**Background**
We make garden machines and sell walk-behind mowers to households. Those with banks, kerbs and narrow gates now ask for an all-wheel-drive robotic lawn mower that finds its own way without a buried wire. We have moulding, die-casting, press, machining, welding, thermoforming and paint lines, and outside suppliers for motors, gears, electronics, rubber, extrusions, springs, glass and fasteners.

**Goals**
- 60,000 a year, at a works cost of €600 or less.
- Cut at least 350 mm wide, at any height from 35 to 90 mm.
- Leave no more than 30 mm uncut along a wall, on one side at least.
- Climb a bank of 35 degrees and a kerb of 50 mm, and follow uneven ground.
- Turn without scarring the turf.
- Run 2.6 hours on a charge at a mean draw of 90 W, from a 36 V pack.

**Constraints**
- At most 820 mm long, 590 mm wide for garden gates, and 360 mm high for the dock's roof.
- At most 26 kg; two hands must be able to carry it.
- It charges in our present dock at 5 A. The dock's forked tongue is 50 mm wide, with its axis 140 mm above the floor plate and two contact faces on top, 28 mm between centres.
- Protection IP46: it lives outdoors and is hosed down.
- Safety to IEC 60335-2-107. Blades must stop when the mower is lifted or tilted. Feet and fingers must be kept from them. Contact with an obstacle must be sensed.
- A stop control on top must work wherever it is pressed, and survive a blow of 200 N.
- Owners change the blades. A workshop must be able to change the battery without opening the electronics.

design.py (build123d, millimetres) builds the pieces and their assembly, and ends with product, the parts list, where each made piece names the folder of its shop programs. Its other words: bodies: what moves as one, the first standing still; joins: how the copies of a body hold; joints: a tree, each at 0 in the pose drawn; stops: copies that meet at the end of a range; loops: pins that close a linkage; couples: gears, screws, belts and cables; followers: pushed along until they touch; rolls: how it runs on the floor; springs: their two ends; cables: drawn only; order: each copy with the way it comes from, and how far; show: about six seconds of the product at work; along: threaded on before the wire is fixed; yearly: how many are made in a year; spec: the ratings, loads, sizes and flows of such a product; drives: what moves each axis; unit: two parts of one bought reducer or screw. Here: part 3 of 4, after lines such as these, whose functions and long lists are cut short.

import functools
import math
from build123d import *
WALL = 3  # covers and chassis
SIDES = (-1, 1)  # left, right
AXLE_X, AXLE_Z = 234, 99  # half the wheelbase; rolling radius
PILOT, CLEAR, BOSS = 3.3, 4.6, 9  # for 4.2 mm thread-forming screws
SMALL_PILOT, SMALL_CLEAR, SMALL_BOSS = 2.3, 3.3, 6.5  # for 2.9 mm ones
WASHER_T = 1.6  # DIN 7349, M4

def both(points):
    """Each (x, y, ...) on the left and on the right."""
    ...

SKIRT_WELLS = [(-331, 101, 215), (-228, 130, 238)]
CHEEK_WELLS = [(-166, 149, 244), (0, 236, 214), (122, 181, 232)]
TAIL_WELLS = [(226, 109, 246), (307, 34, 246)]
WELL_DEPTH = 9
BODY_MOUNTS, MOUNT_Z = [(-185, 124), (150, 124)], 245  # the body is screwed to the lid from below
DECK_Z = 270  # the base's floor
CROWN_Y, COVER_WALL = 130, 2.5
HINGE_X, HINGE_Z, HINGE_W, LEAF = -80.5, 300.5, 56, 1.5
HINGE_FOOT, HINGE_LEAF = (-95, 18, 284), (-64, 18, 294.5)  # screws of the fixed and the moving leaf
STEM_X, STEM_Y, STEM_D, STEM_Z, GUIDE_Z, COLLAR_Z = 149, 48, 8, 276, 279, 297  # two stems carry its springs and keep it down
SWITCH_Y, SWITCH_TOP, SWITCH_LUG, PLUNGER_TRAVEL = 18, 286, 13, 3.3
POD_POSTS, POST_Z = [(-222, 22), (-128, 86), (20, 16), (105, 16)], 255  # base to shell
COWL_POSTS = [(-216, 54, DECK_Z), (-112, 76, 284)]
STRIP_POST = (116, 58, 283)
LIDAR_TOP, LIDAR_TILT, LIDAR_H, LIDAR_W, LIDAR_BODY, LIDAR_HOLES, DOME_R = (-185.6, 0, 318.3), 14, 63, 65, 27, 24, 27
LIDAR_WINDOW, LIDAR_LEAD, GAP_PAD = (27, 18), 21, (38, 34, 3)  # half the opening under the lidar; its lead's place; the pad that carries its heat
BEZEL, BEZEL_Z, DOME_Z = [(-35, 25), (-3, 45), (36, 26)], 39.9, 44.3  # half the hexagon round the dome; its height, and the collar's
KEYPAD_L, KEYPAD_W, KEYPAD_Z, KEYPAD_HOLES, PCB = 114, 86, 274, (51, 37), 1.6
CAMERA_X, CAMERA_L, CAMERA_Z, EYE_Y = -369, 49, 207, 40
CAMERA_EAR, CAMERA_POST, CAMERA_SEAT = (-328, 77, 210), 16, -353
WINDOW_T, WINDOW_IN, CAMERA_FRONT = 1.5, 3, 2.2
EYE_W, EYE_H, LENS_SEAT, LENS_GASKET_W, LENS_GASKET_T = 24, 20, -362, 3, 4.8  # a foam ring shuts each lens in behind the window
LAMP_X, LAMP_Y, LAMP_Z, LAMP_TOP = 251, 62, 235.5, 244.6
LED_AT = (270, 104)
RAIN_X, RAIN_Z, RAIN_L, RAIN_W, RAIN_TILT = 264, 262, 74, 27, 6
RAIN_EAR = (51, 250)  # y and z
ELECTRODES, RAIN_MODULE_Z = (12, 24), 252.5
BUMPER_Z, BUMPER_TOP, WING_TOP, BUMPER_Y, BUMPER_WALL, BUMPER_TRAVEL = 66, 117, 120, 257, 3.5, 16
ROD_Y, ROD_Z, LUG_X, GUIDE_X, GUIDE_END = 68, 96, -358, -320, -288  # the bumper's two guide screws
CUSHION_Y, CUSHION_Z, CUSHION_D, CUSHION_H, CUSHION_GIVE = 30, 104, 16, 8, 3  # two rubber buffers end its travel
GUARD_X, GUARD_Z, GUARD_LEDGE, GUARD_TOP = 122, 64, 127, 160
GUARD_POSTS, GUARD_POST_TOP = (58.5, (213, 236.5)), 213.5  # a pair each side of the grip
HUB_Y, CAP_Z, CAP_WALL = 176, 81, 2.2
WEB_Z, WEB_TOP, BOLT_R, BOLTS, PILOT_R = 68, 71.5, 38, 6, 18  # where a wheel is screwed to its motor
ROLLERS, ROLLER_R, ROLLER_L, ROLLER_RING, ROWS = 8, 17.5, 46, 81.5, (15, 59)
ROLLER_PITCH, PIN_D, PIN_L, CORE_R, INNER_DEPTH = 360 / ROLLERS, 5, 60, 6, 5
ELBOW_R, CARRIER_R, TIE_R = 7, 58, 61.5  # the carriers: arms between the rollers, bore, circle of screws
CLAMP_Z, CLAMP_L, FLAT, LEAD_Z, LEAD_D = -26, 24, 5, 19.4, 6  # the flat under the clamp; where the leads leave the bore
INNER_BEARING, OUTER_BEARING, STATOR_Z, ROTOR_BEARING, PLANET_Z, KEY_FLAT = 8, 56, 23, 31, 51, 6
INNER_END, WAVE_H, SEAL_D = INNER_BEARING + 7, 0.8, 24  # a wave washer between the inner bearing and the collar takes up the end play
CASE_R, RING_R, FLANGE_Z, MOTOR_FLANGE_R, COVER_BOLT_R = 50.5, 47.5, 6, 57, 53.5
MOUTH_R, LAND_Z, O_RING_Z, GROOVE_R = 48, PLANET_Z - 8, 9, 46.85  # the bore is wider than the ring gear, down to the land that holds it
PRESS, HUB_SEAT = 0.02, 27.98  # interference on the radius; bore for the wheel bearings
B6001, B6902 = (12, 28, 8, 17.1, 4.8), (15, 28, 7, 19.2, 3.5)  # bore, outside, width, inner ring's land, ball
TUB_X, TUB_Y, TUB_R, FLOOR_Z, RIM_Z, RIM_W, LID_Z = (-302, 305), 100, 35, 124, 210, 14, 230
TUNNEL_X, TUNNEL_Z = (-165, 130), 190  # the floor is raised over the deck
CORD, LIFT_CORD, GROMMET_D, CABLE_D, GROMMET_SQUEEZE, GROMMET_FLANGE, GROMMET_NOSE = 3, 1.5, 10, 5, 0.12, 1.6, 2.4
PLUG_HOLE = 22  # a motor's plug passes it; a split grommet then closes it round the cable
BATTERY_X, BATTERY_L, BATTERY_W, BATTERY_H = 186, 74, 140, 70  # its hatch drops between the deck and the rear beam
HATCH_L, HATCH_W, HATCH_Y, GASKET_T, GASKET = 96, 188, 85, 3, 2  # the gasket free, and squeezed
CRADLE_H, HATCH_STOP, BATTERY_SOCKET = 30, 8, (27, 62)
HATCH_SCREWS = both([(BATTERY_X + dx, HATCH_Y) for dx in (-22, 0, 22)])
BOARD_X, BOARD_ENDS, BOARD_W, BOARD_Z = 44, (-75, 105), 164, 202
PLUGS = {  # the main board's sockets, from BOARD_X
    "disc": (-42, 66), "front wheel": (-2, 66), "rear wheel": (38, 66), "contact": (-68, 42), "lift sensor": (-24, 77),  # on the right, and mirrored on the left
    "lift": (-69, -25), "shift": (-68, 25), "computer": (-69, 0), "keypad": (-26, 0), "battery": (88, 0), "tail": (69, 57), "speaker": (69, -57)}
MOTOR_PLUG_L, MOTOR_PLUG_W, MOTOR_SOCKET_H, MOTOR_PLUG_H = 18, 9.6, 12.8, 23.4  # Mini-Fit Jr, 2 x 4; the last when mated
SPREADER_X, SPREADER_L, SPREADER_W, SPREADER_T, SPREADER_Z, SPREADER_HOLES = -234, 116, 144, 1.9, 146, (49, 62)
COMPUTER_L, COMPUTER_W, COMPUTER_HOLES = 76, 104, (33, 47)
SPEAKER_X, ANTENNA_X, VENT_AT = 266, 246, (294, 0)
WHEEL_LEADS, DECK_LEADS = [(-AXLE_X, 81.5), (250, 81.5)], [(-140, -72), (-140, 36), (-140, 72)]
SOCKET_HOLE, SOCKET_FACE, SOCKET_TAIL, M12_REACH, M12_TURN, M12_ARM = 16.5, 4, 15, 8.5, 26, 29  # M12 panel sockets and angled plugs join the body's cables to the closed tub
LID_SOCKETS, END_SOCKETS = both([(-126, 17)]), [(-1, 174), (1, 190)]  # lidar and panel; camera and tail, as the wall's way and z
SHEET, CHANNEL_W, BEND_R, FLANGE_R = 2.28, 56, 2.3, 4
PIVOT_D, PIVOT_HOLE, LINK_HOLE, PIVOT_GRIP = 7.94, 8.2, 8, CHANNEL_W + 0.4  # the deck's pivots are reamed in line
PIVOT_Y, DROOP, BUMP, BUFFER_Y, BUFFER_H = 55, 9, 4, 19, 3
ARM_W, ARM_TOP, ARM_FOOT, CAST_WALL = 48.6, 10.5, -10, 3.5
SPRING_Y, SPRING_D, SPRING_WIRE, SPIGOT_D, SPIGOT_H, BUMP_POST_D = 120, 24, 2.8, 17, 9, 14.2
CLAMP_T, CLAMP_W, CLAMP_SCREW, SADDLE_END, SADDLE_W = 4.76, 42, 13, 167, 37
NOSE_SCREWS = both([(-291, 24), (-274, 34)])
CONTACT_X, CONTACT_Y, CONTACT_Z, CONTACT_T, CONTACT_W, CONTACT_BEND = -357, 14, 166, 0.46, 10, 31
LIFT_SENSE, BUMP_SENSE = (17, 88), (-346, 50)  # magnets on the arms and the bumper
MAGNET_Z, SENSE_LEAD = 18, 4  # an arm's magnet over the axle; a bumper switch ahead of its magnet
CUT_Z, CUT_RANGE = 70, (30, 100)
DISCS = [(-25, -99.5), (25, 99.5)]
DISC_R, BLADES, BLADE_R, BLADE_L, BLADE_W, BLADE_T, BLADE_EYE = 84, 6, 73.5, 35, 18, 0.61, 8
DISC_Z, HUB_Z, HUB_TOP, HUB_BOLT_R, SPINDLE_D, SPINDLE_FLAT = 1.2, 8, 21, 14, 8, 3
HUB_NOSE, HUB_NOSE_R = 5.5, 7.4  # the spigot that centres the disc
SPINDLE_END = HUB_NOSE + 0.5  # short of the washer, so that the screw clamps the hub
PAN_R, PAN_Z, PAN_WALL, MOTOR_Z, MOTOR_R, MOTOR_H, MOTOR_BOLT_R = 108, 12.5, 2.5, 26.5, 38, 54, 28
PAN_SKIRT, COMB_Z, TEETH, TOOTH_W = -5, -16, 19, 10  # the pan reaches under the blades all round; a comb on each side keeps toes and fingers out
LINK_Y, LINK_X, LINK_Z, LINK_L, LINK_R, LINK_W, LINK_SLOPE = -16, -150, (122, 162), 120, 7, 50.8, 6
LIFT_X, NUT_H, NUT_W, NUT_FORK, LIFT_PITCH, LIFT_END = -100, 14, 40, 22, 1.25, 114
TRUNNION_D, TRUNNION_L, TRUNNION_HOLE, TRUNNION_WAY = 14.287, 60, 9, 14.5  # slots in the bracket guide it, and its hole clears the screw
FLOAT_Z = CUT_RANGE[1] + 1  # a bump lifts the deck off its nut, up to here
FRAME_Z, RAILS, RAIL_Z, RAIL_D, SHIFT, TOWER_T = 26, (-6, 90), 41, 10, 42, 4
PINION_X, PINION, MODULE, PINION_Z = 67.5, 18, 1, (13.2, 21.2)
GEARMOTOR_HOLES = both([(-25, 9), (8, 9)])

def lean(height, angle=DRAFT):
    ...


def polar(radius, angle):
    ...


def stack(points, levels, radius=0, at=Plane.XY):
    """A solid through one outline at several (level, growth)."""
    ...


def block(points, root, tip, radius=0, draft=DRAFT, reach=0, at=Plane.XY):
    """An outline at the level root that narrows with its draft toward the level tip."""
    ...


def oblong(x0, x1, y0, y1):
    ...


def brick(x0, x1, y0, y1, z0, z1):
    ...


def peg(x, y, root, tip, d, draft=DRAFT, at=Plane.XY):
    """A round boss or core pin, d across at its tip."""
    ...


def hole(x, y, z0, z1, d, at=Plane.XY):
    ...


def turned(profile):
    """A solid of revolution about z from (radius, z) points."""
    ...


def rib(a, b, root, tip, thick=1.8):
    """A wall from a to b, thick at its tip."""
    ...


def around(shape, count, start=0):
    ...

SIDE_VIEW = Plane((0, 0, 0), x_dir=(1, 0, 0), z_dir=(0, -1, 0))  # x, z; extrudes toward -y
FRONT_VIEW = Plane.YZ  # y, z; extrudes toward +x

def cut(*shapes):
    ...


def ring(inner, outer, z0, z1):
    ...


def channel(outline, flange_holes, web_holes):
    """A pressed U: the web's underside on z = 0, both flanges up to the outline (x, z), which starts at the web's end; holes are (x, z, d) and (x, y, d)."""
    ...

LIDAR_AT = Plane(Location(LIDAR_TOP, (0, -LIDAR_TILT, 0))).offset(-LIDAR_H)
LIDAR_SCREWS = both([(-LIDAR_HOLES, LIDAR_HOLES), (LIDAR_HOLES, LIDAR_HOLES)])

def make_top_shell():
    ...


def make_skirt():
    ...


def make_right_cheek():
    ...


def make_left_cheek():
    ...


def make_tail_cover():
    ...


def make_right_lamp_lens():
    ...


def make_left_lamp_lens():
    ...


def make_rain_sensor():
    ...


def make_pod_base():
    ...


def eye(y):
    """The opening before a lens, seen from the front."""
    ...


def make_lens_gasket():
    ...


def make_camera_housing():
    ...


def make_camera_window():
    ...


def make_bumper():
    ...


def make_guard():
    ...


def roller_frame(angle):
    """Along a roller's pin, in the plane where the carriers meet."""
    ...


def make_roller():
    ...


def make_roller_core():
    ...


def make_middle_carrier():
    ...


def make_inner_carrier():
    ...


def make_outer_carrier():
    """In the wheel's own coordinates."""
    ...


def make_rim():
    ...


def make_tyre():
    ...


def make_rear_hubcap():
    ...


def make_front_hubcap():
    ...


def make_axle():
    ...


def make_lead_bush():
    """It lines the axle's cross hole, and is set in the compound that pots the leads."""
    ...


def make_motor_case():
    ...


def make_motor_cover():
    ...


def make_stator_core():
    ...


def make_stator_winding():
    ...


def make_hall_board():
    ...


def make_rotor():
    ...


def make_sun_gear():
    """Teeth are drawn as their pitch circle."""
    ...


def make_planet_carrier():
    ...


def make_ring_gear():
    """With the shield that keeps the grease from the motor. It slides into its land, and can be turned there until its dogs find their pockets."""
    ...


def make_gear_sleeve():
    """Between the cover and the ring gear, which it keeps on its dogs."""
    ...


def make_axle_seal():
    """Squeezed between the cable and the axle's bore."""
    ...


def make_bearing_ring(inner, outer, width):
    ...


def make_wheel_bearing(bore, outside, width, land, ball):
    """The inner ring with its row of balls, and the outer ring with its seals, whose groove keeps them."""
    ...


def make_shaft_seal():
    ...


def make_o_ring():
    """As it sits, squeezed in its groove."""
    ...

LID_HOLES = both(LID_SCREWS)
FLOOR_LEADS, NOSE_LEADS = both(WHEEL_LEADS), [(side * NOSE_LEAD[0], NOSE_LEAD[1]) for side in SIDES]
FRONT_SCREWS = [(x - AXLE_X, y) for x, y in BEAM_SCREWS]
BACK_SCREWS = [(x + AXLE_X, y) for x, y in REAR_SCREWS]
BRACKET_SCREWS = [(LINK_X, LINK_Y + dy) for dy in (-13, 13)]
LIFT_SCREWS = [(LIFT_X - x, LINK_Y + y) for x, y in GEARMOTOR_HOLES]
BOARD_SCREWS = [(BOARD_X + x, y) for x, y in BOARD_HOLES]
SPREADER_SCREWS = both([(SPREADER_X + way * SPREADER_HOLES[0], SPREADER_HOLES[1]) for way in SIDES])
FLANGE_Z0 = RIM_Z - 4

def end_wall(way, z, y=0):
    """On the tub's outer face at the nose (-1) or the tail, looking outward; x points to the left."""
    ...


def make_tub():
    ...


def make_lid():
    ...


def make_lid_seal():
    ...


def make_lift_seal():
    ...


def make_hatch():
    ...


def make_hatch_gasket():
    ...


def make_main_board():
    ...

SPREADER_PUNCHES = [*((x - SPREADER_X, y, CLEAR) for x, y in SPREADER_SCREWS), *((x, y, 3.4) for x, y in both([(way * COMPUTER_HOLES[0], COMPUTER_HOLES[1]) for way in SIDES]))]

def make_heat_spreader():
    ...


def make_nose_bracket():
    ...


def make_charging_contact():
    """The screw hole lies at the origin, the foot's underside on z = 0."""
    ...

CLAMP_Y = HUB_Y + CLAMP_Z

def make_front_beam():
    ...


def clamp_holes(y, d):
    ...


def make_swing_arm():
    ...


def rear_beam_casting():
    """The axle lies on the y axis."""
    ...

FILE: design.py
def make_rear_beam():
    with BuildPart() as beam:
        add(rear_beam_casting())
        cut(*(h for side in SIDES for h in clamp_holes(side * CLAMP_Y, 5)))
    return beam.part


def make_axle_clamp():
    with BuildPart() as clamp:
        with BuildSketch():
            RectangleRounded(CLAMP_W, CLAMP_L, 3)
            with GridLocations(2 * CLAMP_SCREW, 1, 2, 1):
                Circle(2.75, mode=Mode.SUBTRACT)
        extrude(amount=CLAMP_T)
    return clamp.part


PIN_PROFILE = [(0, 2.5), (5.6, 2.5), (6, 2.1), (6, 0), (PIVOT_D / 2, 0), (PIVOT_D / 2, -PIVOT_GRIP - 3), (PIVOT_D / 2 - 0.6, -PIVOT_GRIP - 3.6), (0, -PIVOT_GRIP - 3.6)]


def make_pivot_pin():
    with BuildPart() as pin:
        add(turned(PIN_PROFILE))
        cut(ring(3.5, 5, -PIVOT_GRIP - 1, -PIVOT_GRIP))  # for a DIN 6799 clip, size 7
    return pin.part


def make_spring(outer, wire, length):
    return ring(outer / 2 - wire, outer / 2, 0, length)


SPRINGS = {"suspension": (SPRING_D, SPRING_WIRE, FLANGE_Z0 - AXLE_Z - ARM_TOP), "bumper": (14, 1.6, GUIDE_X - LUG_X), "stop": (12.5, 0.9, COLLAR_Z - GUIDE_Z)}  # outside, wire, fitted length

# ---------------------------------------------------------------- Cutting deck
REACH_X, REACH_Z = polar(LINK_L, -LINK_SLOPE)
DECK_X = LINK_X + REACH_X  # the links' pins in the deck frame

link_angle = lambda cut_z: math.degrees(math.asin((REACH_Z + cut_z - CUT_Z) / LINK_L))
trunnion_level = lambda cut_z: LINK_Z[1] + (LIFT_X - LINK_X) * math.tan(math.radians(link_angle(cut_z)))
TRUNNION_Z, BRACKET_H = trunnion_level(CUT_Z), TUNNEL_Z - FLOAT_Z - PAN_Z
FRAME_PINS = [z + REACH_Z - CUT_Z - FRAME_Z for z in LINK_Z]
FRAME = ([(DECK_X - 12, 0), (DECK_X - 12, FRAME_PINS[1] + 10), (DECK_X + 12, FRAME_PINS[1] + 10), (12, RAIL_Z - FRAME_Z + 13), (RAILS[1] + 14, RAIL_Z - FRAME_Z + 13)],
         [*((DECK_X, z, LINK_HOLE) for z in FRAME_PINS), *((x, RAIL_Z - FRAME_Z, RAIL_D + 2) for x in RAILS)], [(PINION_X, 0, 11), *((PINION_X + x, y, 3.4) for x, y in GEARMOTOR_HOLES)])
GUIDE_WAY = [(LIFT_X + way * TRUNNION_WAY / 2, z) for way, z in ((-1, BRACKET_H), (-1, 12), (1, 12), (1, BRACKET_H - 10))]
BRACKET = ([(TUNNEL_X[0], 0), (TUNNEL_X[0] - lean(BRACKET_H), BRACKET_H), *GUIDE_WAY, (LIFT_X + 20, BRACKET_H - 10), (LIFT_X + 33, 14)],  # its front edge bears on the tub's wall down to the floor, so that the deck does not bend the roof
           [(LINK_X, TUNNEL_Z - z, LINK_HOLE) for z in LINK_Z], [(LIFT_X, 0, 11), *((x, y - LINK_Y, CLEAR) for x, y in BRACKET_SCREWS), *((x, y - LINK_Y, 3.4) for x, y in LIFT_SCREWS)])
TOWERS = (LINK_Y - CHANNEL_W / 2 - 1 - TOWER_T, LINK_Y + CHANNEL_W / 2 + 1 + SHIFT)  # the rails' towers begin at these y
RAIL_L = TOWERS[1] + TOWER_T - TOWERS[0] + 0.6  # between its clips
MOTOR_BOLTS = [(x + u, y + v) for x, y in DISCS for u, v in (polar(MOTOR_BOLT_R, 45 + 90 * k) for k in range(4))]


def make_deck_frame():
    return channel(*FRAME)


def make_lift_bracket():
    return channel(*BRACKET)


def link_slot(reach=0.0):
    """The trunnion's slot, seen from the side."""
    r, x = TRUNNION_D / 2 + 0.1 + reach, LIFT_X - LINK_X
    return oblong(x - r - 0.5, x + r + 6.5, -r, r), r - 0.5


def link_moulding():
    half, window, (cheek, cheek_r), (slot, slot_r) = LINK_W / 2, LIFT_X - LINK_X, link_slot(3.2), link_slot()
    bar = lambda a, b, thick: rib(a, b, 0, LINK_R, thick).fuse(rib(a, b, 0, -LINK_R, thick))
    with BuildPart() as link:
        add([*(hole(x, 0, -half, half, 2 * LINK_R, SIDE_VIEW) for x in (0, LINK_L)), brick(0, LINK_L, -half + 2, half - 2, -1.3, 1.3),
             *(bar((0, y), (LINK_L, y), 3) for y in (-half + 2, half - 2)), *(bar((window + 27, way * (half - 2)), (LINK_L - 5, -way * (half - 2)), 2) for way in SIDES)])
        cut(block(oblong(window - 14, window + 23, 4.4 - half, half - 4.4), -2, 2, 3, 0))
        add([block(cheek, way * (half - 4), way * half, cheek_r, 0, at=SIDE_VIEW) for way in SIDES])
        cut(*(peg(x, 0, way * (half + 1), 0, LINK_HOLE - 1, 0.5, SIDE_VIEW) for x in (0, LINK_L) for way in SIDES),
            *(block(slot, way * (half - 5), way * (half + 1), slot_r, -1, at=SIDE_VIEW) for way in SIDES))
    return link.part


def make_lift_link():
    with BuildPart() as link:
        add(link_moulding())
        cut(*(hole(x, 0, -LINK_W, LINK_W, LINK_HOLE, SIDE_VIEW) for x in (0, LINK_L)))
    return link.part


def make_trunnion():
    with BuildPart() as trunnion:
        Cylinder(TRUNNION_D / 2, TRUNNION_L, rotation=(90, 0, 0))
        Hole(TRUNNION_HOLE / 2)
    return trunnion.part


def nut_moulding():
    """The trunnion lies in its fork and keeps it from turning. Before a floating deck lifts it out, the lower link's cheeks have come round the nut's skirts."""
    inner, outer = TRUNNION_D / 2 + 0.2, TRUNNION_D / 2 + 3.2
    with BuildPart() as nut:
        add(block(oblong(-outer, outer, -NUT_W / 2, NUT_W / 2), 0, -NUT_H))
        cut(block(oblong(-outer - 1, outer + 1, 3 - NUT_W / 2, NUT_W / 2 - 3), -NUT_H - 1, -3.5))
        add(peg(0, 0, -1, -NUT_H, 13))
        add([stack(oblong(way * inner, way * outer, -10, 10), [(0, 0), (NUT_FORK - 2, -lean(NUT_FORK - 2, 0.6)), (NUT_FORK, -1)]) for way in SIDES])
        cut(peg(0, 0, -NUT_H - 1, 1, 6.2))
    return nut.part


def make_lift_nut():
    with BuildPart() as nut:
        add(nut_moulding())
        cut(hole(0, 0, -NUT_H - 1, 1, 8))
    return nut.part


def pan_outline(z, reach):
    (a, b), r = (Vector(*p, z) for p in DISCS), PAN_R + reach
    along = (b - a).normalized() * r
    out = along.cross(Vector(0, 0, 1))
    return Wire([Edge.make_line(a + out, b + out), Edge.make_three_point_arc(b + out, b + along, b - out), Edge.make_line(b - out, a - out), Edge.make_three_point_arc(a - out, a - along, a + out)])


def pan_body(depth=0.0):
    levels = [(COMB_Z - depth, 0.3 - depth)] if depth else [(COMB_Z, -0.2), (PAN_SKIRT, 0)]
    tray = Solid.make_loft([pan_outline(z, reach) for z, reach in [*levels, (PAN_Z - depth, -0.4 - depth)]], ruled=True)
    return tray.fuse(*(turned([(0, 5), (MOTOR_R + 20 - depth * 1.3, 5), (MOTOR_R + 2 - depth * 0.45, MOTOR_Z - depth), (0, MOTOR_Z - depth)]).translate((x, y, 0)) for x, y in DISCS))


def comb_gaps():
    """All under the skirt's edge but the teeth, which stand round the outer half of each disc."""
    tooth, slant = block(oblong(PAN_R - 6, PAN_R + 3, -TOOTH_W / 2, TOOTH_W / 2), PAN_SKIRT + 1, COMB_Z - 2, draft=2), math.degrees(math.atan2(*DISCS[1][::-1]))
    teeth = [tooth.rotate(Axis.Z, slant + start + (k + 0.5) * 180 / TEETH).translate((x, y, 0)) for (x, y), start in zip(DISCS, (90, -90)) for k in range(TEETH)]
    return brick(-200, 200, -300, 300, COMB_Z - 1, PAN_SKIRT).cut(*teeth)


def rack():
    pitch, line, flank = math.pi * MODULE, PINION_X + PINION * MODULE / 2, math.tan(math.radians(20)) * MODULE
    half, points = pitch / 4 - 0.08, []
    for k in range(-2, math.ceil(SHIFT / pitch) + 2):
        y = LINK_Y + (k + 0.5) * pitch
        points += [(line + 1.25 * MODULE, y - half - 1.25 * flank), (line - MODULE, y - half + flank), (line - MODULE, y + half - flank), (line + 1.25 * MODULE, y + half + 1.25 * flank)]
    return block([*points, (line + 3.8, points[-1][1]), (line + 3.8, points[0][1])], PAN_Z - 1, PAN_Z + 8, draft=0)


def pan_moulding():
    with BuildPart() as pan:
        add(pan_body())
        for x in RAILS:
            for y, way in zip(TOWERS, SIDES):
                y0 = y + (TOWER_T + 0.3 if way > 0 else -0.3)
                add([block(oblong(x - 8.5, x + 8.5, y, y + TOWER_T), PAN_Z - 1, RAIL_Z + 8.5, draft=0.5, reach=lean(RAIL_Z - PAN_Z + 1 - 5, 0.5)),
                     *(rib((x + dx, y0 - way * 2), (x + dx, y0 + way * 7), PAN_Z - 1, RAIL_Z - 10) for dx in (-6.5, 6.5))])
        add([rack(), *(rib(a, b, PAN_Z - 1, PAN_Z + 9, 2) for a, b in (((-60, -66), (-20, 60)), ((-20, -58), (20, 58)), ((-20, 60), (-6, 70)), ((48, -70), (48, 56))))])
        cut(comb_gaps())
        cut(pan_body(PAN_WALL), *(hole(x, y, MOTOR_Z - 4, MOTOR_Z + 1, 24.3) for x, y in DISCS), *(hole(x, y, MOTOR_Z - 4, MOTOR_Z + 1, 4.5) for x, y in MOTOR_BOLTS))
    return pan.part


def make_deck_pan():
    with BuildPart() as pan:
        add(pan_moulding())
        cut(*(hole(x, RAIL_Z, -y - TOWER_T - 1, -y + 1, RAIL_D + 0.1, SIDE_VIEW) for x in RAILS for y in TOWERS))
    return pan.part


def make_rail():
    r, end = RAIL_D / 2 - 0.03, RAIL_L / 2 + 3.5
    with BuildPart() as rail:
        Cylinder(r, 2 * end)
        chamfer(rail.edges().filter_by(GeomType.CIRCLE), 0.5)
        cut(*(ring(4, 6, way * RAIL_L / 2, way * (RAIL_L / 2 + 1.1)) for way in SIDES))  # for DIN 6799 clips, size 8
    return rail.part


def make_pinion():
    pitch = PINION * MODULE / 2
    base, involute = pitch * math.cos(math.radians(20)), lambda a: math.tan(a) - a
    half = lambda r: math.degrees((math.pi * MODULE / 4 - 0.04) / pitch + involute(math.radians(20)) - involute(math.acos(min(base / r, 1))))
    radii = [pitch - 1.25 * MODULE, *(base + (pitch + MODULE - base) * k / 4 for k in range(5))]
    with BuildPart() as pinion:
        with BuildSketch(Plane.XY.offset(PINION_Z[0])):
            Polygon(*(polar(r, 360 * k / PINION + way * half(r)) for k in range(PINION) for way in SIDES for r in radii[::-way]), align=None)
            with BuildSketch(mode=Mode.SUBTRACT):
                Circle(3.025)
                with Locations((5.025, 0)):
                    Rectangle(5, 8, mode=Mode.SUBTRACT)
        extrude(amount=PINION_Z[1] - PINION_Z[0])
    return pinion.part


def hub_casting():
    profile = [(0, HUB_NOSE), (HUB_NOSE_R - 0.15, HUB_NOSE), (HUB_NOSE_R, HUB_Z), (20, HUB_Z), (19.8, HUB_Z + 6), (8, HUB_Z + 6), (7.7, HUB_TOP), (0, HUB_TOP)]
    return turned(profile) - peg(-0.5, 0, HUB_NOSE - 1, HUB_TOP + 1, 5, 2.5)


def make_disc_hub():
    with BuildPart() as hub:
        add(hub_casting())
        cut(hole(0, 0, HUB_NOSE - 1, HUB_TOP + 1, SPINDLE_D + 0.05) - brick(SPINDLE_FLAT + 0.03, 9, -9, 9, 0, 30))
        with Locations((0, 0, HUB_Z + 6)), PolarLocations(HUB_BOLT_R, 3, 60):
            Hole(2, 7)
    return hub.part


def make_disc():
    with BuildPart() as disc:
        add(turned([(HUB_NOSE_R + 0.1, HUB_Z - 3), (26, HUB_Z - 3), (56, DISC_Z), (DISC_R, DISC_Z), (DISC_R - 0.2, DISC_Z + 5), (DISC_R - 2.2, DISC_Z + 5), (DISC_R - 2.4, DISC_Z + 3), (56.4, DISC_Z + 3), (26.4, HUB_Z), (HUB_NOSE_R + 0.1, HUB_Z)]))
        add(around(peg(BLADE_R, 0, DISC_Z + 2, HUB_Z, 10), BLADES))
        cut(*around(peg(BLADE_R, 0, DISC_Z - 1, DISC_Z + 8, 5, 0), BLADES), *around(hole(HUB_BOLT_R, 0, HUB_Z - 4, HUB_Z + 1, 4.5), 3, 60))
    return disc.part


BEVEL = 18


def make_blade():
    """Its eye lies at the origin. Both long edges are ground, as the discs turn either way."""
    half, land = BLADE_W / 2, BLADE_T / math.tan(math.radians(BEVEL))
    with BuildPart() as blade:
        with BuildSketch(Plane.YZ.offset(-BLADE_EYE)):
            Polygon((-half, 0), (half, 0), (half - land, BLADE_T), (land - half, BLADE_T), align=None)
        extrude(amount=BLADE_L)
        Hole(2.7)
    return blade.part


RELIEF = 0.9  # between the thread and the shoulder
BLADE_SCREW = [(0, -2.4), (3.6, -2.4), (5, -1.2), (5, 0), (2.5, 0), (2.5, DISC_Z), (1.55, DISC_Z), (1.55, DISC_Z + RELIEF), (2, DISC_Z + RELIEF), (2, DISC_Z + 5.4), (1.6, DISC_Z + 5.8), (0, DISC_Z + 5.8)]


def make_blade_screw():
    with BuildPart() as screw:
        add(turned(BLADE_SCREW))
        with BuildSketch(Plane.XY.offset(-2.4)):
            RegularPolygon(1.25, 6, major_radius=False)
        extrude(amount=1.8, mode=Mode.SUBTRACT)
    return screw.part


# ---------------------------------------------------------------- Bought parts
def cross_recess(top, d):
    return [brick(-a, a, -b, b, top - d * 0.4, top + 1) for a, b in ((d * 0.5, d * 0.1), (d * 0.1, d * 0.5))]


def make_tapping_screw(d, length):
    r, h = 0.95 * d, 0.83 * d
    return turned([(0, -length), (0.1 * d, -length), (d / 2, 0.8 * d - length), (d / 2, 0), (r, 0), (r, 0.58 * h), (0.62 * d, h), (0, h)]).cut(*cross_recess(h, d))


def make_pan_screw(d, length):
    r, h = {3: (2.8, 2.4), 4: (4, 3.1), 5: (4.75, 3.7)}[d]
    return turned([(0, -length), (0.38 * d, -length), (d / 2, 0.12 * d - length), (d / 2, 0), (r, 0), (r, 0.45 * h), (0.6 * r, h), (0, h)]).cut(*cross_recess(h, d))


def make_guide_screw():
    """ISO 7379 shoulder screw."""
    length = GUIDE_END - LUG_X
    with BuildPart() as screw:
        add(turned([(0, -length - 11), (3, -length - 11), (3, -length), (3.98, -length), (3.98, 0), (6.5, 0), (6.5, 5.5), (0, 5.5)]))
        with BuildSketch(Plane.XY.offset(5.5)):
            RegularPolygon(2, 6, major_radius=False)
        extrude(amount=-3.3, mode=Mode.SUBTRACT)
    return screw.part


def make_lock_nut():
    with BuildPart() as nut:
        with BuildSketch():
            RegularPolygon(5, 6, major_radius=False)
            Circle(3, mode=Mode.SUBTRACT)
        extrude(amount=5.2)
        add(turned([(3, 5.2), (4.7, 5.2), (4, 7), (3, 7)]))
    return nut.part


def make_washer():
    return ring(2.15, 6, 0, WASHER_T)


def make_e_clip(groove, outside, thick):
    """Open toward +x."""
    return ring(groove / 2, outside / 2, 0, thick) - block([(0, -groove * 0.42), (groove * 0.3, -groove * 0.42), (outside, -groove * 0.7), (outside, groove * 0.7), (groove * 0.3, groove * 0.42), (0, groove * 0.42)], -1, 2, draft=0)


def make_arm_bush():
    """Its flange lies over z = 0."""
    return turned([(4.04, 1), (7.5, 1), (7.5, 0), (5 + PRESS, 0), (5 + PRESS, -3.7), (4.7, -4.5), (4.04, -4.5)])


def make_rail_bush():
    """Slit, so that its barb springs through the sheet. Its flange lies over z = 0."""
    r, back = RAIL_D / 2, -SHEET - 0.1
    return turned([(r + 0.02, 1), (9, 1), (9, 0), (r + 1, 0), (r + 1, back), (r + 1.4, back), (r + 0.7, -6), (r + 0.02, -6)]) - brick(0, 10, -1.3, 1.3, -7, 2)


def make_dowel(d, length):
    with BuildPart() as pin:
        Cylinder(d / 2, length, align=(Align.CENTER, Align.CENTER, Align.MIN))
        chamfer(pin.edges().filter_by(GeomType.CIRCLE), 0.5)
    return pin.part


def make_insert():
    return ring(2, 2.5, -6, 0)


def make_button(d, thick):
    return hole(0, 0, 0, thick, d)


def make_buffer(d=10, high=BUFFER_H):
    return turned([(0, 0), (d / 2, 0), (0.42 * d, -high), (0, -high)])


def make_wave_washer(inner=15.3, outer=18.6, thick=0.25):
    """At its working height."""
    wave = (WAVE_H - thick) / 2
    edge = lambda d: Edge.make_spline([(*polar(d / 2, a), wave + wave * math.cos(math.radians(3 * a))) for a in range(0, 360, 10)], periodic=True)
    with BuildPart() as washer:
        extrude(Face.make_surface_from_curves(edge(inner), edge(outer)), amount=thick, dir=(0, 0, 1))
    return washer.part


def make_grommet(hole_d, bore):
    """For a wall from z = 0 to WALL."""
    r, neck = hole_d / 2, (hole_d + GROMMET_SQUEEZE * (hole_d - CABLE_D)) / 2
    return turned([(bore / 2, -GROMMET_FLANGE), (r + 2, -GROMMET_FLANGE), (r + 2, 0), (neck, 0), (neck, WALL), (r + 1.3, WALL), (r - 0.6, WALL + GROMMET_NOSE), (bore / 2, WALL + GROMMET_NOSE)])


def make_panel_socket():
    """M12, with an M16 x 1.5 neck. Its flange lies over z = 0; its contacts are left out"""
    floor = SOCKET_FACE - M12_REACH - 0.5
    return turned([(0, -SOCKET_TAIL), (7.2, -SOCKET_TAIL), (8, 0.8 - SOCKET_TAIL), (8, 0), (10, 0), (10, SOCKET_FACE), (6, SOCKET_FACE), (6, floor), (0, floor)])


def make_socket_nut():
    with BuildPart() as nut:
        with BuildSketch():
            RegularPolygon(9.5, 6, major_radius=False)
            Circle(8, mode=Mode.SUBTRACT)
        extrude(amount=3)
    return nut.part


def make_body_plug():
    """M12, angled. Its threaded ring begins at z = 0, and the cable leaves along +x."""
    with BuildPart() as plug:
        add(turned([(0, 0), (5.5, 0), (6, 0.5), (6, M12_REACH), (10, M12_REACH), (10, 14), (9.5, 14), (9.5, M12_TURN + 7), (7, M12_TURN + 9.5), (0, M12_TURN + 9.5)]))
        add(peg(0, M12_TURN, 0, M12_ARM, 11, 3, FRONT_VIEW))
    return plug.part


def motor_plug_body(z0, z1, reach=0.0):
    return block(oblong(-MOTOR_PLUG_L / 2, MOTOR_PLUG_L / 2, -MOTOR_PLUG_W / 2, MOTOR_PLUG_W / 2), z0, z1, draft=0, reach=reach)


def make_motor_socket():
    """Its catch lies toward -y."""
    y = -MOTOR_PLUG_W / 2
    with BuildPart() as socket:
        add([motor_plug_body(0, MOTOR_SOCKET_H), block([(y, 9), (y, 12), (y - 0.8, 10), (y - 0.8, 9)], -1.7, 1.7, draft=0, at=FRONT_VIEW)])
        cut(motor_plug_body(3.6, MOTOR_SOCKET_H + 1, -0.8))
    return socket.part


def make_motor_plug():
    """Mated, in its socket's coordinates."""
    y, top = -MOTOR_PLUG_W / 2, MOTOR_PLUG_H
    latch = [(y, top - 1), (y - 2.1, top - 1), (y - 2.1, 7), (y - 1.1, 7), (y - 0.2, 8.4), (y - 0.2, 8.9), (y - 1, 8.9), (y - 1, top - 3), (y, top - 3)]
    with BuildPart() as plug:
        add([motor_plug_body(MOTOR_SOCKET_H, top), motor_plug_body(3.8, MOTOR_SOCKET_H, -0.9), block(latch, -1.9, 1.9, draft=0, at=FRONT_VIEW)])
    return plug.part


CABLE_TIE_BUNDLE, CABLE_TIE_W, CABLE_TIE_T = CABLE_D, 2.5, 1
CABLE_TIE_HEAD_L, CABLE_TIE_HEAD_W, CABLE_TIE_HEAD_H = 5, 4.7, 3.6


def make_cable_tie():
    """Drawn tight on a cable behind its grommet, where it takes a pull. The cable runs along y."""
    r = CABLE_TIE_BUNDLE / 2
    with BuildPart() as tie:
        with Locations((-r - CABLE_TIE_T / 2, 0, -r - CABLE_TIE_HEAD_H / 2)):
            Box(CABLE_TIE_HEAD_L, CABLE_TIE_HEAD_W, CABLE_TIE_HEAD_H)
            fillet(tie.edges().filter_by(Axis.Z), CABLE_TIE_HEAD_L / 5)
            fillet(tie.faces().sort_by(Axis.Z)[0].edges(), CABLE_TIE_T / 3)
            Box(CABLE_TIE_T * 2, CABLE_TIE_W + 0.6, CABLE_TIE_HEAD_H, mode=Mode.SUBTRACT)  # the slot for the tail
            Box(CABLE_TIE_T, CABLE_TIE_W, CABLE_TIE_HEAD_H)  # the tail, cut flush
        with BuildSketch(Plane.XZ):  # the strap leaves the head sideways and comes back down into it
            Circle(r + CABLE_TIE_T)
            with Locations((-(r + CABLE_TIE_T) / 2, -(r + CABLE_TIE_T) / 2)):
                Rectangle(r + CABLE_TIE_T, r + CABLE_TIE_T)
            Circle(r, mode=Mode.SUBTRACT)
            with Locations((-r / 2, -r / 2)):
                Rectangle(r, r, mode=Mode.SUBTRACT)
        extrude(amount=CABLE_TIE_W / 2, both=True)
    return tie.part


def make_pad(length, width, thick):
    return block(oblong(-length / 2, length / 2, -width / 2, width / 2), 0, thick, min(2, width / 4), 0)


def make_rain_module():
    """The two electrodes stand in it."""
    with BuildPart() as module:
        add(make_pad(16, 60, 4))
        cut(*(hole(0, y, 1, 5, 4) for y in ELECTRODES))
    return module.part


def make_battery():
    with BuildPart() as pack:
        add(make_pad(BATTERY_L, BATTERY_W, BATTERY_H))
        with Locations((0, 0, BATTERY_H / 2)):
            Box(BATTERY_L + 1, BATTERY_W + 1, 0.6, mode=Mode.SUBTRACT)
            Box(BATTERY_L - 1.2, BATTERY_W - 1.2, 1)  # the seam of its case
        with Locations((*BATTERY_SOCKET, BATTERY_H)):
            Box(14, 10, 10, align=(Align.CENTER, Align.CENTER, Align.MIN))  # keyed socket
    return pack.part


def make_computer():
    with BuildPart() as unit:
        add(make_pad(COMPUTER_L, COMPUTER_W, 14))
        with Locations((0, 0, 22)), GridLocations(1, 7, 1, 12):
            Box(COMPUTER_L - 16, 2, 16)
        cut(*(hole(x, y, 0, 6, 3) for x, y, _ in SPREADER_PUNCHES[4:]))
    return unit.part


def make_speaker():
    return turned([(16, 0), (20, 0), (20, 3), (11, 9), (11, 16), (0, 16), (0, 5), (5, 5)])


def make_lidar():
    with BuildPart() as lidar:
        add(block(oblong(-LIDAR_W / 2, LIDAR_W / 2, -LIDAR_W / 2, LIDAR_W / 2), 0, LIDAR_BODY, 6, 0))
        with BuildSketch(Plane.XZ):
            with BuildLine():
                Polyline((11, LIDAR_H), (0, LIDAR_H), (0, LIDAR_BODY), (DOME_R, LIDAR_BODY), (DOME_R, DOME_Z), (DOME_R - 1.5, DOME_Z + 1))
                RadiusArc((DOME_R - 1.5, DOME_Z + 1), (11, LIDAR_H), -27)
            make_face()
        revolve(axis=Axis.Z)
        cut(ring(8.5, 9.5, LIDAR_H - 0.3, LIDAR_H + 1), *(hole(x, y, 0, 7, 3) for x, y in LIDAR_SCREWS))
    return lidar.part


def make_stereo_camera():
    with BuildPart() as camera:
        add([block([eye(-EYE_Y)[0], *eye(EYE_Y)[1:3], eye(-EYE_Y)[3]], CAMERA_SEAT, CAMERA_SEAT + 2, 4, 0, LENS_GASKET_W, FRONT_VIEW),
             *(block(eye(y), CAMERA_SEAT, LENS_SEAT, 4, 0, LENS_GASKET_W, FRONT_VIEW) for y in (-EYE_Y, EYE_Y)),
             *(peg(y, CAMERA_Z, CAMERA_X + 8, CAMERA_X + 2.5, 12, 8, FRONT_VIEW) for y in (-EYE_Y, EYE_Y))])
        cut(*(hole(y, CAMERA_Z, CAMERA_SEAT - 1, CAMERA_SEAT + 3, SMALL_CLEAR, FRONT_VIEW) for y in (-CAMERA_POST, CAMERA_POST)), *(hole(y, CAMERA_Z, CAMERA_X, CAMERA_X + 3.3, 7, FRONT_VIEW) for y in (-EYE_Y, EYE_Y)))
    return camera.part


def make_cutter_motor():
    with BuildPart() as motor:
        add(turned([(5.05, -2), (12, -2), (12, 0), (MOTOR_R, 0), (MOTOR_R, 9), (MOTOR_R - 2, 9), (MOTOR_R - 2, MOTOR_H - 4), (MOTOR_R - 6, MOTOR_H), (0, MOTOR_H), (0, MOTOR_H - 6), (5.05, MOTOR_H - 6)]))
        with Locations((0, 0, MOTOR_H / 2 + 1)), PolarLocations(MOTOR_R - 1.5, 24):
            Box(2.8, 2, MOTOR_H - 14)
        cut(*around(hole(MOTOR_BOLT_R, 0, 0, 9, 4), 4, 45))
    return motor.part


def make_cutter_shaft():
    """In the disc's coordinates."""
    r, end = SPINDLE_D / 2, SPINDLE_END
    return turned([(2, end), (r, end), (r, HUB_TOP), (5, HUB_TOP), (5, MOTOR_Z + MOTOR_H - 6.2), (0, MOTOR_Z + MOTOR_H - 6.2), (0, HUB_Z + 12), (2, HUB_Z + 12)]) - brick(SPINDLE_FLAT, 9, -9, 9, 0, HUB_TOP)


def make_gearmotor():
    """Worm gear motor: its face lies on z = 0, the shaft points to +z, the motor lies toward -x."""
    with BuildPart() as motor:
        add([block(oblong(-31.5, 14.5, -16, 16), 0, -25, 3, 0), hole(0, 0, 0, 0.8, 10), hole(0, -12.5, -62.5, -31.5, 24.4, FRONT_VIEW), hole(0, -12.5, -65, -62.5, 10, FRONT_VIEW)])
        cut(hole(0, 0, 1, -23, 6.1), *(hole(x, y, 0, -6, 3) for x, y in GEARMOTOR_HOLES))
    return motor.part


def make_gearmotor_shaft():
    return hole(0, 0, -22.8, 14, 6) - brick(2.5, 5, -5, 5, 3, 15)


def make_lead_screw():
    return turned([(0, -22.8), (3, -22.8), (3, 1), (4, 1), (4, TUNNEL_Z + WALL - LIFT_END), (0, TUNNEL_Z + WALL - LIFT_END)])


def make_stop_switch():
    with BuildPart() as switch:
        add([brick(-7, 7, -4, 4, 0, 11), block(oblong(-SWITCH_LUG - 4, -6, -4, 4), 0, 2, draft=0)])
        cut(hole(0, 0, 2, 12, 3.1), hole(-SWITCH_LUG, 0, -1, 3, SMALL_CLEAR))
    return switch.part


def make_switch_plunger():
    return hole(0, 0, 5.4, SWITCH_TOP - DECK_Z, 3)


def hinge_leaf(section, knuckles, screws):
    leaf = block(section, -HINGE_W / 2, HINGE_W / 2, draft=0, at=SIDE_VIEW) - hole(HINGE_X, HINGE_Z, -HINGE_W, HINGE_W, 5.4, SIDE_VIEW)
    straps = block(section, -HINGE_W, HINGE_W, draft=0, at=SIDE_VIEW).fuse(hole(HINGE_X, HINGE_Z, -HINGE_W, HINGE_W, 4.8, SIDE_VIEW))
    return leaf.fuse(*(straps & brick(-200, 0, a, b, 0, 400) for a, b in knuckles)).cut(*(hole(x, y, z - 3, z + 3, SMALL_CLEAR) for x, y, z in both([screws])))


def make_fixed_leaf():
    x, z, end = HINGE_X - LEAF / 2, HINGE_FOOT[2], HINGE_FOOT[0] - 5
    leaf = hinge_leaf([(end, z), (x + LEAF, z), (x + LEAF, HINGE_Z), (x, HINGE_Z), (x, z + LEAF), (end, z + LEAF)], [(-HINGE_W / 2, -12), (12, HINGE_W / 2)], HINGE_FOOT)
    return leaf.fuse(hole(HINGE_X, HINGE_Z, -13, 13, 2.5, SIDE_VIEW))


def make_moving_leaf():
    z, end = HINGE_LEAF[2], HINGE_LEAF[0] + 5
    leaf = hinge_leaf([(HINGE_X, HINGE_Z + 1), (HINGE_X + 7, z), (end, z), (end, z - LEAF), (HINGE_X + 6.4, z - LEAF), (HINGE_X, HINGE_Z - 1.1)], [(-11.9, 11.9)], HINGE_LEAF)
    return leaf - hole(HINGE_X, HINGE_Z, -13, 13, 2.5, SIDE_VIEW)


# ---------------------------------------------------------------- Places
UP, DOWN, FORE, AFT, LEFT, RIGHT = (0, 0, 1), (0, 0, -1), (-1, 0, 0), (1, 0, 0), (0, -1, 0), (0, 1, 0)
FLIP = Rot(180, 0, 0)


def facing(point, way, x_dir=None):
    return Location(Plane(point, x_dir=x_dir, z_dir=way))


def from_below(spots, z):
    return [Pos(x, y, z) * FLIP for x, y in spots]


def circle(radius, z, count, start=0):
    return [Rot(0, 0, start + k * 360 / count) * Pos(radius, 0, z) for k in range(count)]


WHEELS = both([(-AXLE_X, 1), (AXLE_X, 1)])  # x and side
HUBS = [facing((x, side * HUB_Y, AXLE_Z), (0, side, 0), (-side, 0, 0)) for x, side in WHEELS]
SPOKES = [[wheel * Pos(0, 0, z) * Rot(0, 0, k * ROLLER_PITCH / 2) for z, k in zip(ROWS, (2, 1))] for wheel in HUBS[:2]]  # inner and outer row
ROLLER_AT = [row * roller_frame((k + 0.5) * ROLLER_PITCH).location for rows in SPOKES for row in rows for k in range(ROLLERS)]
ARMS = [Pos(-AXLE_X, side * PIVOT_Y, AXLE_Z) * Rot(0, 0, 90 - 90 * side) for side in SIDES]
CLAMPS = [Pos(x, side * CLAMP_Y, AXLE_Z - FLAT - CLAMP_T) for x, side in WHEELS]
LINK_PINS = [(x, z + dz) for x, dz in ((LINK_X, 0), (DECK_X, REACH_Z)) for z in LINK_Z]
PIVOTS = [*(facing((-AXLE_X - CHANNEL_W / 2, side * PIVOT_Y, AXLE_Z), FORE, UP) for side in SIDES), *(facing((x, LINK_Y + CHANNEL_W / 2, z), RIGHT, UP) for x, z in LINK_PINS)]
RAIL_Y = (TOWERS[0] + TOWERS[1] + TOWER_T) / 2
SPINDLES = [Pos(x, y, CUT_Z) for x, y in DISCS]
BLADE_AT = [disc * blade for disc in SPINDLES for blade in circle(BLADE_R, 0, BLADES)]
LIFT_AT = facing((LIFT_X, LINK_Y, TUNNEL_Z + WALL), DOWN, FORE)
SHIFT_AT = facing((PINION_X, LINK_Y, CUT_Z + FRAME_Z + SHEET), DOWN, AFT)
SWITCHES = [Pos(STEM_X, side * SWITCH_Y, DECK_Z) for side in SIDES]
LAMPS = [Pos(LED_AT[0], side * LED_AT[1], LAMP_Z + 1.6) * Rot(0, 0, -14 * side) for side in SIDES]
SENSE_X, SENSE_Y = LIFT_SENSE[0] - AXLE_X, LIFT_SENSE[1]
GROMMETS = [*from_below(FLOOR_LEADS, FLOOR_Z + WALL), *from_below(DECK_LEADS, TUNNEL_Z + WALL), *(end_wall(-1, z, y).offset(-WALL).location for y, z in NOSE_LEADS)]  # they go in from inside the tub
TIED = [at * Pos(0, 0, -GROMMET_FLANGE - CABLE_TIE_HEAD_W / 2) * Rot(90, 0, 0) for at in GROMMETS[:len(FLOOR_LEADS + DECK_LEADS)]]  # the cables of wheels and deck, which move and can snag
SOCKETS = [*(facing((x, y, LID_Z), UP, arm) for (x, y), arm in zip(LID_SOCKETS, (AFT, RIGHT))), *(end_wall(way, z).location for way, z in END_SOCKETS)]  # lidar, panel, camera, tail
MOTOR_SOCKETS = [Pos(BOARD_X + PLUGS[name][0], side * PLUGS[name][1], BOARD_Z + PCB) * Rot(0, 0, 90 - 90 * side) for name in ("disc", "front wheel", "rear wheel") for side in SIDES]
LENS_GASKET_X = (CAMERA_X + WINDOW_T + CAMERA_FRONT + LENS_SEAT - LENS_GASKET_T) / 2
SHELL_SCREWS = [(x, y, top - WELL_DEPTH) for x, y, top in both(SKIRT_WELLS + CHEEK_WELLS + TAIL_WELLS)]
COVER_SCREWS = [(x, y, z - wall) for spot, wall in zip((*COWL_POSTS, STRIP_POST), (COVER_WALL, 2.2, 2.2)) for x, y, z in both([spot])]
GUARD_SCREWS = both([(way * GUARD_POSTS[0], y) for way in SIDES for y in GUARD_POSTS[1]])
PAD_T = 3

if __name__ == "__main__":
    def copies(piece, places):
        return [place * piece for place in places]

    assembly = Compound(children=[
        make_tub(),  # Tub-1
        make_lid(),  # Lid-1
        make_lid_seal(),  # Lid seal-1
        *copies(make_tapping_screw(4.2, 16), [Pos(x, y, RIM_Z + WALL) for x, y in LID_HOLES]),  # Lid screw
        *copies(make_grommet(PLUG_HOLE, CABLE_D), GROMMETS),  # Split grommet
        *copies(make_cable_tie(), TIED),  # Cable tie
        Pos(*VENT_AT, FLOOR_Z) * make_grommet(GROMMET_D, 0),  # Vent-1
        *copies(make_panel_socket(), SOCKETS),  # Panel socket
        *copies(make_socket_nut(), [at * Pos(0, 0, -WALL - 0.02) * FLIP for at in SOCKETS]),  # Socket nut
        *copies(make_body_plug(), [at * Pos(0, 0, SOCKET_FACE - M12_REACH) for at in SOCKETS]),  # Body plug
        Pos(BATTERY_X, 0, 0) * make_hatch(),  # Hatch-1
        Pos(BATTERY_X, 0, FLOOR_Z - (GASKET + GASKET_T) / 2) * make_hatch_gasket(),  # Hatch gasket-1
        *copies(make_tapping_screw(4.2, 16), from_below(HATCH_SCREWS, FLOOR_Z - GASKET - WALL)),  # Hatch screw
        Pos(BATTERY_X, 0, FLOOR_Z - GASKET) * make_battery(),  # Battery-1
        Pos(BATTERY_X, 0, FLOOR_Z - GASKET + BATTERY_H) * make_pad(50, 100, PAD_T + 1),  # Battery pad-1
        Pos(BOARD_X, 0, BOARD_Z) * make_main_board(),  # Main board-1
        *copies(make_tapping_screw(2.9, 9.5), [Pos(x, y, BOARD_Z + PCB) for x, y in BOARD_SCREWS]),  # Board screw
        *copies(make_motor_socket(), MOTOR_SOCKETS),  # Motor socket
        *copies(make_motor_plug(), MOTOR_SOCKETS),  # Motor plug

        Pos(SPREADER_X, 0, SPREADER_Z) * make_heat_spreader(),  # Heat spreader-1
        *copies(make_tapping_screw(4.2, 13), [Pos(x, y, SPREADER_Z + SPREADER_T) for x, y in SPREADER_SCREWS]),  # Spreader screw
        Pos(SPREADER_X, 0, SPREADER_Z + SPREADER_T) * make_computer(),  # Computer-1
        *copies(make_pan_screw(3, 6), from_below([(SPREADER_X + x, y) for x, y, _ in SPREADER_PUNCHES[4:]], SPREADER_Z)),  # Computer screw
        Pos(SPEAKER_X, 0, FLOOR_Z + WALL) * make_speaker(),  # Speaker-1
        Pos(ANTENNA_X, 0, LID_Z - WALL - 1) * make_pad(20, 110, 1),  # Antenna-1
        *copies(make_pad(6, 12, 3), [Pos(SENSE_X, side * SENSE_Y, FLOOR_Z + WALL) for side in SIDES]),  # Lift sensor
        *copies(make_pad(12, 8, 3), [Pos(x - SENSE_LEAD, y, FLOOR_Z) for x, y in both([BUMP_SENSE])]),  # Hall switch
        *copies(make_button(6, 3), [*(Pos(SENSE_X, side * SENSE_Y, AXLE_Z + MAGNET_Z) for side in SIDES), *(Pos(x, y, BUMPER_TOP) for x, y in both([BUMP_SENSE]))]),  # Magnet

        facing((-AXLE_X, 0, FLOOR_Z), DOWN, RIGHT) * make_front_beam(),  # Front beam-1
        Pos(AXLE_X, 0, AXLE_Z) * make_rear_beam(),  # Rear beam-1
        *copies(make_tapping_screw(4.2, 16), [*from_below(FRONT_SCREWS, FLOOR_Z - SHEET), *from_below(BACK_SCREWS, FLOOR_Z - WALL)]),  # Beam screw
        *copies(make_swing_arm(), ARMS),  # Swing arm
        *copies(make_arm_bush(), [arm * facing((way * (ARM_W / 2 + 0.2), 0, 0), (way, 0, 0)) for arm in ARMS for way in SIDES]),  # Arm bush
        *copies(make_buffer(), [at for side in SIDES for at in (Pos(-AXLE_X, side * (PIVOT_Y - BUFFER_Y), FLOOR_Z - SHEET), Pos(-AXLE_X, side * SPRING_Y, AXLE_Z + ARM_TOP + SPIGOT_H) * FLIP)]),  # Buffer
        *copies(make_spring(*SPRINGS["suspension"]), [Pos(-AXLE_X, side * SPRING_Y, AXLE_Z + ARM_TOP) for side in SIDES]),  # Suspension spring
        *copies(make_pivot_pin(), PIVOTS),  # Pivot pin
        *copies(make_e_clip(7, 14, 0.9), [pin * Pos(0, 0, -PIVOT_GRIP - 0.95) for pin in PIVOTS]),  # Pin clip
        *copies(make_axle_clamp(), CLAMPS),  # Axle clamp
        *copies(make_pan_screw(5, 16), [clamp * Pos(way * CLAMP_SCREW, 0, 0) * FLIP for clamp in CLAMPS for way in SIDES]),  # Clamp screw

        *copies(make_axle(), HUBS),  # Axle
        *copies(make_axle_seal(), HUBS),  # Axle seal
        *copies(make_lead_bush(), [hub * facing((0, 0, LEAD_Z), (0, -1, 0)) for hub in HUBS]),  # Lead bush
        *copies(make_stator_core(), HUBS),  # Stator core
        *copies(make_stator_winding(), HUBS),  # Stator winding
        *copies(make_hall_board(), HUBS),  # Hall board
        *copies(make_rotor(), HUBS),  # Rotor
        *copies(make_bearing_ring(15, 17.9, 5), [hub * Pos(0, 0, ROTOR_BEARING + dz) for hub in HUBS for dz in (0, 5)]),  # Rotor bearing inner
        *copies(make_bearing_ring(18.4, 24, 5), [hub * Pos(0, 0, ROTOR_BEARING + dz) for hub in HUBS for dz in (0, 5)]),  # Rotor bearing outer
        *copies(make_sun_gear(), HUBS),  # Sun gear
        *copies(make_planet_carrier(), HUBS),  # Planet carrier
        *copies(make_ring_gear(), HUBS),  # Ring gear
        *copies(make_gear_sleeve(), HUBS),  # Gear sleeve
        *copies(make_wheel_bearing(*B6001)[0], [hub * Pos(0, 0, OUTER_BEARING) for hub in HUBS]),  # Hub bearing inner
        *copies(make_wheel_bearing(*B6001)[1], [hub * Pos(0, 0, OUTER_BEARING) for hub in HUBS]),  # Hub bearing outer
        *copies(make_wheel_bearing(*B6902)[0], [hub * Pos(0, 0, INNER_BEARING) for hub in HUBS]),  # Cover bearing inner
        *copies(make_wheel_bearing(*B6902)[1], [hub * Pos(0, 0, INNER_BEARING) for hub in HUBS]),  # Cover bearing outer
        *copies(make_wave_washer(), [hub * Pos(0, 0, INNER_END) for hub in HUBS]),  # Wave washer
        *copies(make_motor_case(), HUBS),  # Motor case
        *copies(make_motor_cover(), HUBS),  # Motor cover
        *copies(make_shaft_seal(), HUBS),  # Shaft seal
        *copies(make_o_ring(), [hub * Pos(0, 0, O_RING_Z) for hub in HUBS]),  # Cover seal
        *copies(make_pan_screw(3, 8), [wheel * at * FLIP for wheel in HUBS for at in circle(COVER_BOLT_R, FLANGE_Z - 3.5, BOLTS, 30)]),  # Motor screw
        *copies(make_pan_screw(4, 10), [wheel * at for wheel in HUBS for at in circle(BOLT_R, WEB_TOP, BOLTS)]),  # Wheel screw

        *copies(make_inner_carrier(), [inner for inner, _ in SPOKES]),  # Inner carrier
        *copies(make_middle_carrier(), [at for inner, outer in SPOKES for at in (inner * FLIP, outer)]),  # Middle carrier
        *copies(make_outer_carrier(), HUBS[:2]),  # Outer carrier
        *copies(make_roller(), ROLLER_AT),  # Roller
        *copies(make_roller_core(), ROLLER_AT),  # Roller core
        *copies(make_dowel(PIN_D, PIN_L), [at * Pos(0, 0, -PIN_L / 2) for at in ROLLER_AT]),  # Roller pin
        *copies(make_tapping_screw(3.5, 60), [inner * at * FLIP for inner, _ in SPOKES for at in circle(TIE_R, -INNER_DEPTH, ROLLERS, -ROLLER_PITCH / 4)]),  # Tie screw
        *copies(make_front_hubcap(), HUBS[:2]),  # Front hubcap
        *copies(make_rim(), HUBS[2:]),  # Rim
        *copies(make_tyre(), HUBS[2:]),  # Tyre
        *copies(make_rear_hubcap(), HUBS[2:]),  # Rear hubcap

        facing((0, LINK_Y, TUNNEL_Z), DOWN, AFT) * make_lift_bracket(),  # Lift bracket-1
        *copies(make_tapping_screw(4.2, 16), from_below(BRACKET_SCREWS, TUNNEL_Z - SHEET)),  # Bracket screw
        make_lift_seal(),  # Lift seal-1
        LIFT_AT * make_gearmotor(),  # Lift motor-1
        LIFT_AT * make_lead_screw(),  # Lead screw-1
        *copies(make_pan_screw(3, 10), from_below(LIFT_SCREWS, TUNNEL_Z - SHEET)),  # Lift motor screw
        Pos(LIFT_X, LINK_Y, TRUNNION_Z - TRUNNION_D / 2) * make_lift_nut(),  # Lift nut-1
        Pos(LIFT_X, LINK_Y, TRUNNION_Z) * make_trunnion(),  # Trunnion-1
        *copies(make_lift_link(), [Pos(LINK_X, LINK_Y, z) * Rot(0, LINK_SLOPE, 0) for z in LINK_Z]),  # Lift link
        Pos(0, LINK_Y, CUT_Z + FRAME_Z) * make_deck_frame(),  # Deck frame-1
        *copies(make_rail_bush(), [facing((x, LINK_Y + side * CHANNEL_W / 2, CUT_Z + RAIL_Z), (0, side, 0)) for side in SIDES for x in RAILS]),  # Rail bush
        SHIFT_AT * make_gearmotor(),  # Shift motor-1
        SHIFT_AT * make_gearmotor_shaft(),  # Shift shaft-1
        *copies(make_pan_screw(3, 6), from_below([(PINION_X + x, LINK_Y + y) for x, y in GEARMOTOR_HOLES], CUT_Z + FRAME_Z)),  # Shift motor screw
        Pos(PINION_X, LINK_Y, CUT_Z) * make_pinion(),  # Pinion-1
        Pos(0, 0, CUT_Z) * make_deck_pan(),  # Deck pan-1
        *copies(make_rail(), [facing((x, RAIL_Y, CUT_Z + RAIL_Z), RIGHT) for x in RAILS]),  # Rail
        *copies(make_e_clip(8, 16, 1), [facing((x, RAIL_Y + side * (RAIL_L / 2 + 0.05), CUT_Z + RAIL_Z), (0, side, 0), DOWN) for x in RAILS for side in SIDES]),  # Rail clip
        *copies(make_cutter_motor(), [disc * Pos(0, 0, MOTOR_Z) for disc in SPINDLES]),  # Cutter motor
        *copies(make_cutter_shaft(), SPINDLES),  # Cutter shaft
        *copies(make_pan_screw(4, 10), from_below(MOTOR_BOLTS, CUT_Z + MOTOR_Z - PAN_WALL)),  # Cutter motor screw
        *copies(make_disc_hub(), SPINDLES),  # Disc hub
        *copies(make_pan_screw(4, 10), from_below(DISCS, CUT_Z + HUB_NOSE - WASHER_T)),  # Hub screw
        *copies(make_washer(), [*(disc * Pos(0, 0, HUB_NOSE - WASHER_T) for disc in SPINDLES), *(Pos(STEM_X, side * STEM_Y, STEM_Z - WASHER_T) for side in SIDES)]),  # Washer
        *copies(make_disc(), SPINDLES),  # Disc
        *copies(make_pan_screw(4, 8), [disc * at * FLIP for disc in SPINDLES for at in circle(HUB_BOLT_R, HUB_Z - 3, 3, 60)]),  # Disc screw
        *copies(make_insert(), [at * Pos(0, 0, DISC_Z) * FLIP for at in BLADE_AT]),  # Blade insert
        *copies(make_blade(), BLADE_AT),  # Blade
        *copies(make_blade_screw(), BLADE_AT),  # Blade screw

        make_nose_bracket(),  # Nose bracket-1
        *copies(make_tapping_screw(4.2, 16), from_below(NOSE_SCREWS, FLOOR_Z - WALL)),  # Nose screw
        *copies(make_charging_contact(), [Pos(CONTACT_X, side * CONTACT_Y, CONTACT_Z) for side in SIDES]),  # Charging contact
        *copies(make_tapping_screw(2.9, 9.5), [Pos(CONTACT_X, side * CONTACT_Y, CONTACT_Z + CONTACT_T) for side in SIDES]),  # Contact screw
        make_bumper(),  # Bumper-1
        *copies(make_guide_screw(), [facing((GUIDE_END, side * ROD_Y, ROD_Z), AFT) for side in SIDES]),  # Guide screw
        *copies(make_lock_nut(), [facing((LUG_X - 4, side * ROD_Y, ROD_Z), FORE, UP) for side in SIDES]),  # Guide nut
        *copies(make_spring(*SPRINGS["bumper"]), [facing((LUG_X, side * ROD_Y, ROD_Z), AFT) for side in SIDES]),  # Bumper spring
        *copies(make_buffer(CUSHION_D, CUSHION_H), [facing((GUIDE_X, side * CUSHION_Y, CUSHION_Z), AFT) for side in SIDES]),  # Bumper buffer

        make_top_shell(),  # Top shell-1
        *copies(make_tapping_screw(4.2, 13), from_below(both(BODY_MOUNTS), MOUNT_Z - 2.5)),  # Body screw
        make_skirt(),  # Skirt-1
        make_left_cheek(),  # Left cheek-1
        make_right_cheek(),  # Right cheek-1
        make_tail_cover(),  # Tail cover-1
        *copies(make_tapping_screw(4.2, 13), [Pos(*spot) * FLIP for spot in SHELL_SCREWS]),  # Shell screw
        *copies(make_guard(), [Rot(0, 0, 90 - 90 * side) for side in SIDES]),  # Guard
        *copies(make_tapping_screw(4.2, 13), from_below(GUARD_SCREWS, GUARD_TOP - WALL)),  # Guard screw
        make_left_lamp_lens(),  # Left lamp lens-1
        make_right_lamp_lens(),  # Right lamp lens-1
        *copies(make_pad(24, 6, 4), LAMPS),  # Tail lamp
        make_rain_sensor(),  # Rain sensor-1
        *copies(make_dowel(4, 8), [Pos(RAIN_X, y, RAIN_MODULE_Z + 1) for y in ELECTRODES]),  # Electrode
        Pos(RAIN_X, 0, RAIN_MODULE_Z) * make_rain_module(),  # Rain module-1
        make_camera_housing(),  # Camera housing-1
        make_camera_window(),  # Camera window-1
        *copies(make_lens_gasket(), [facing((LENS_GASKET_X, side * EYE_Y, CAMERA_Z), AFT, RIGHT) for side in SIDES]),  # Lens gasket
        make_stereo_camera(),  # Stereo camera-1
        *copies(make_tapping_screw(2.9, 9.5), [facing((CAMERA_SEAT + 2, side * CAMERA_POST, CAMERA_Z), AFT) for side in SIDES]),  # Camera screw
        *copies(make_tapping_screw(2.9, 9.5), [*from_below(both([CAMERA_EAR[:2]]), CAMERA_EAR[2] - 3), *from_below(both([(RAIN_X, RAIN_EAR[0])]), RAIN_EAR[1] - 2.5)]),  # Ear screw

        make_pod_base(),  # Pod base-1
        *copies(make_tapping_screw(4.2, 13), from_below(both(POD_POSTS), POST_Z - 2.5)),  # Pod screw
        LIDAR_AT.location * make_lidar(),  # Lidar-1
        LIDAR_AT.location * Pos(-5, 0, -(COVER_WALL + GAP_PAD[2]) / 2) * make_pad(*GAP_PAD),  # Gap pad-1
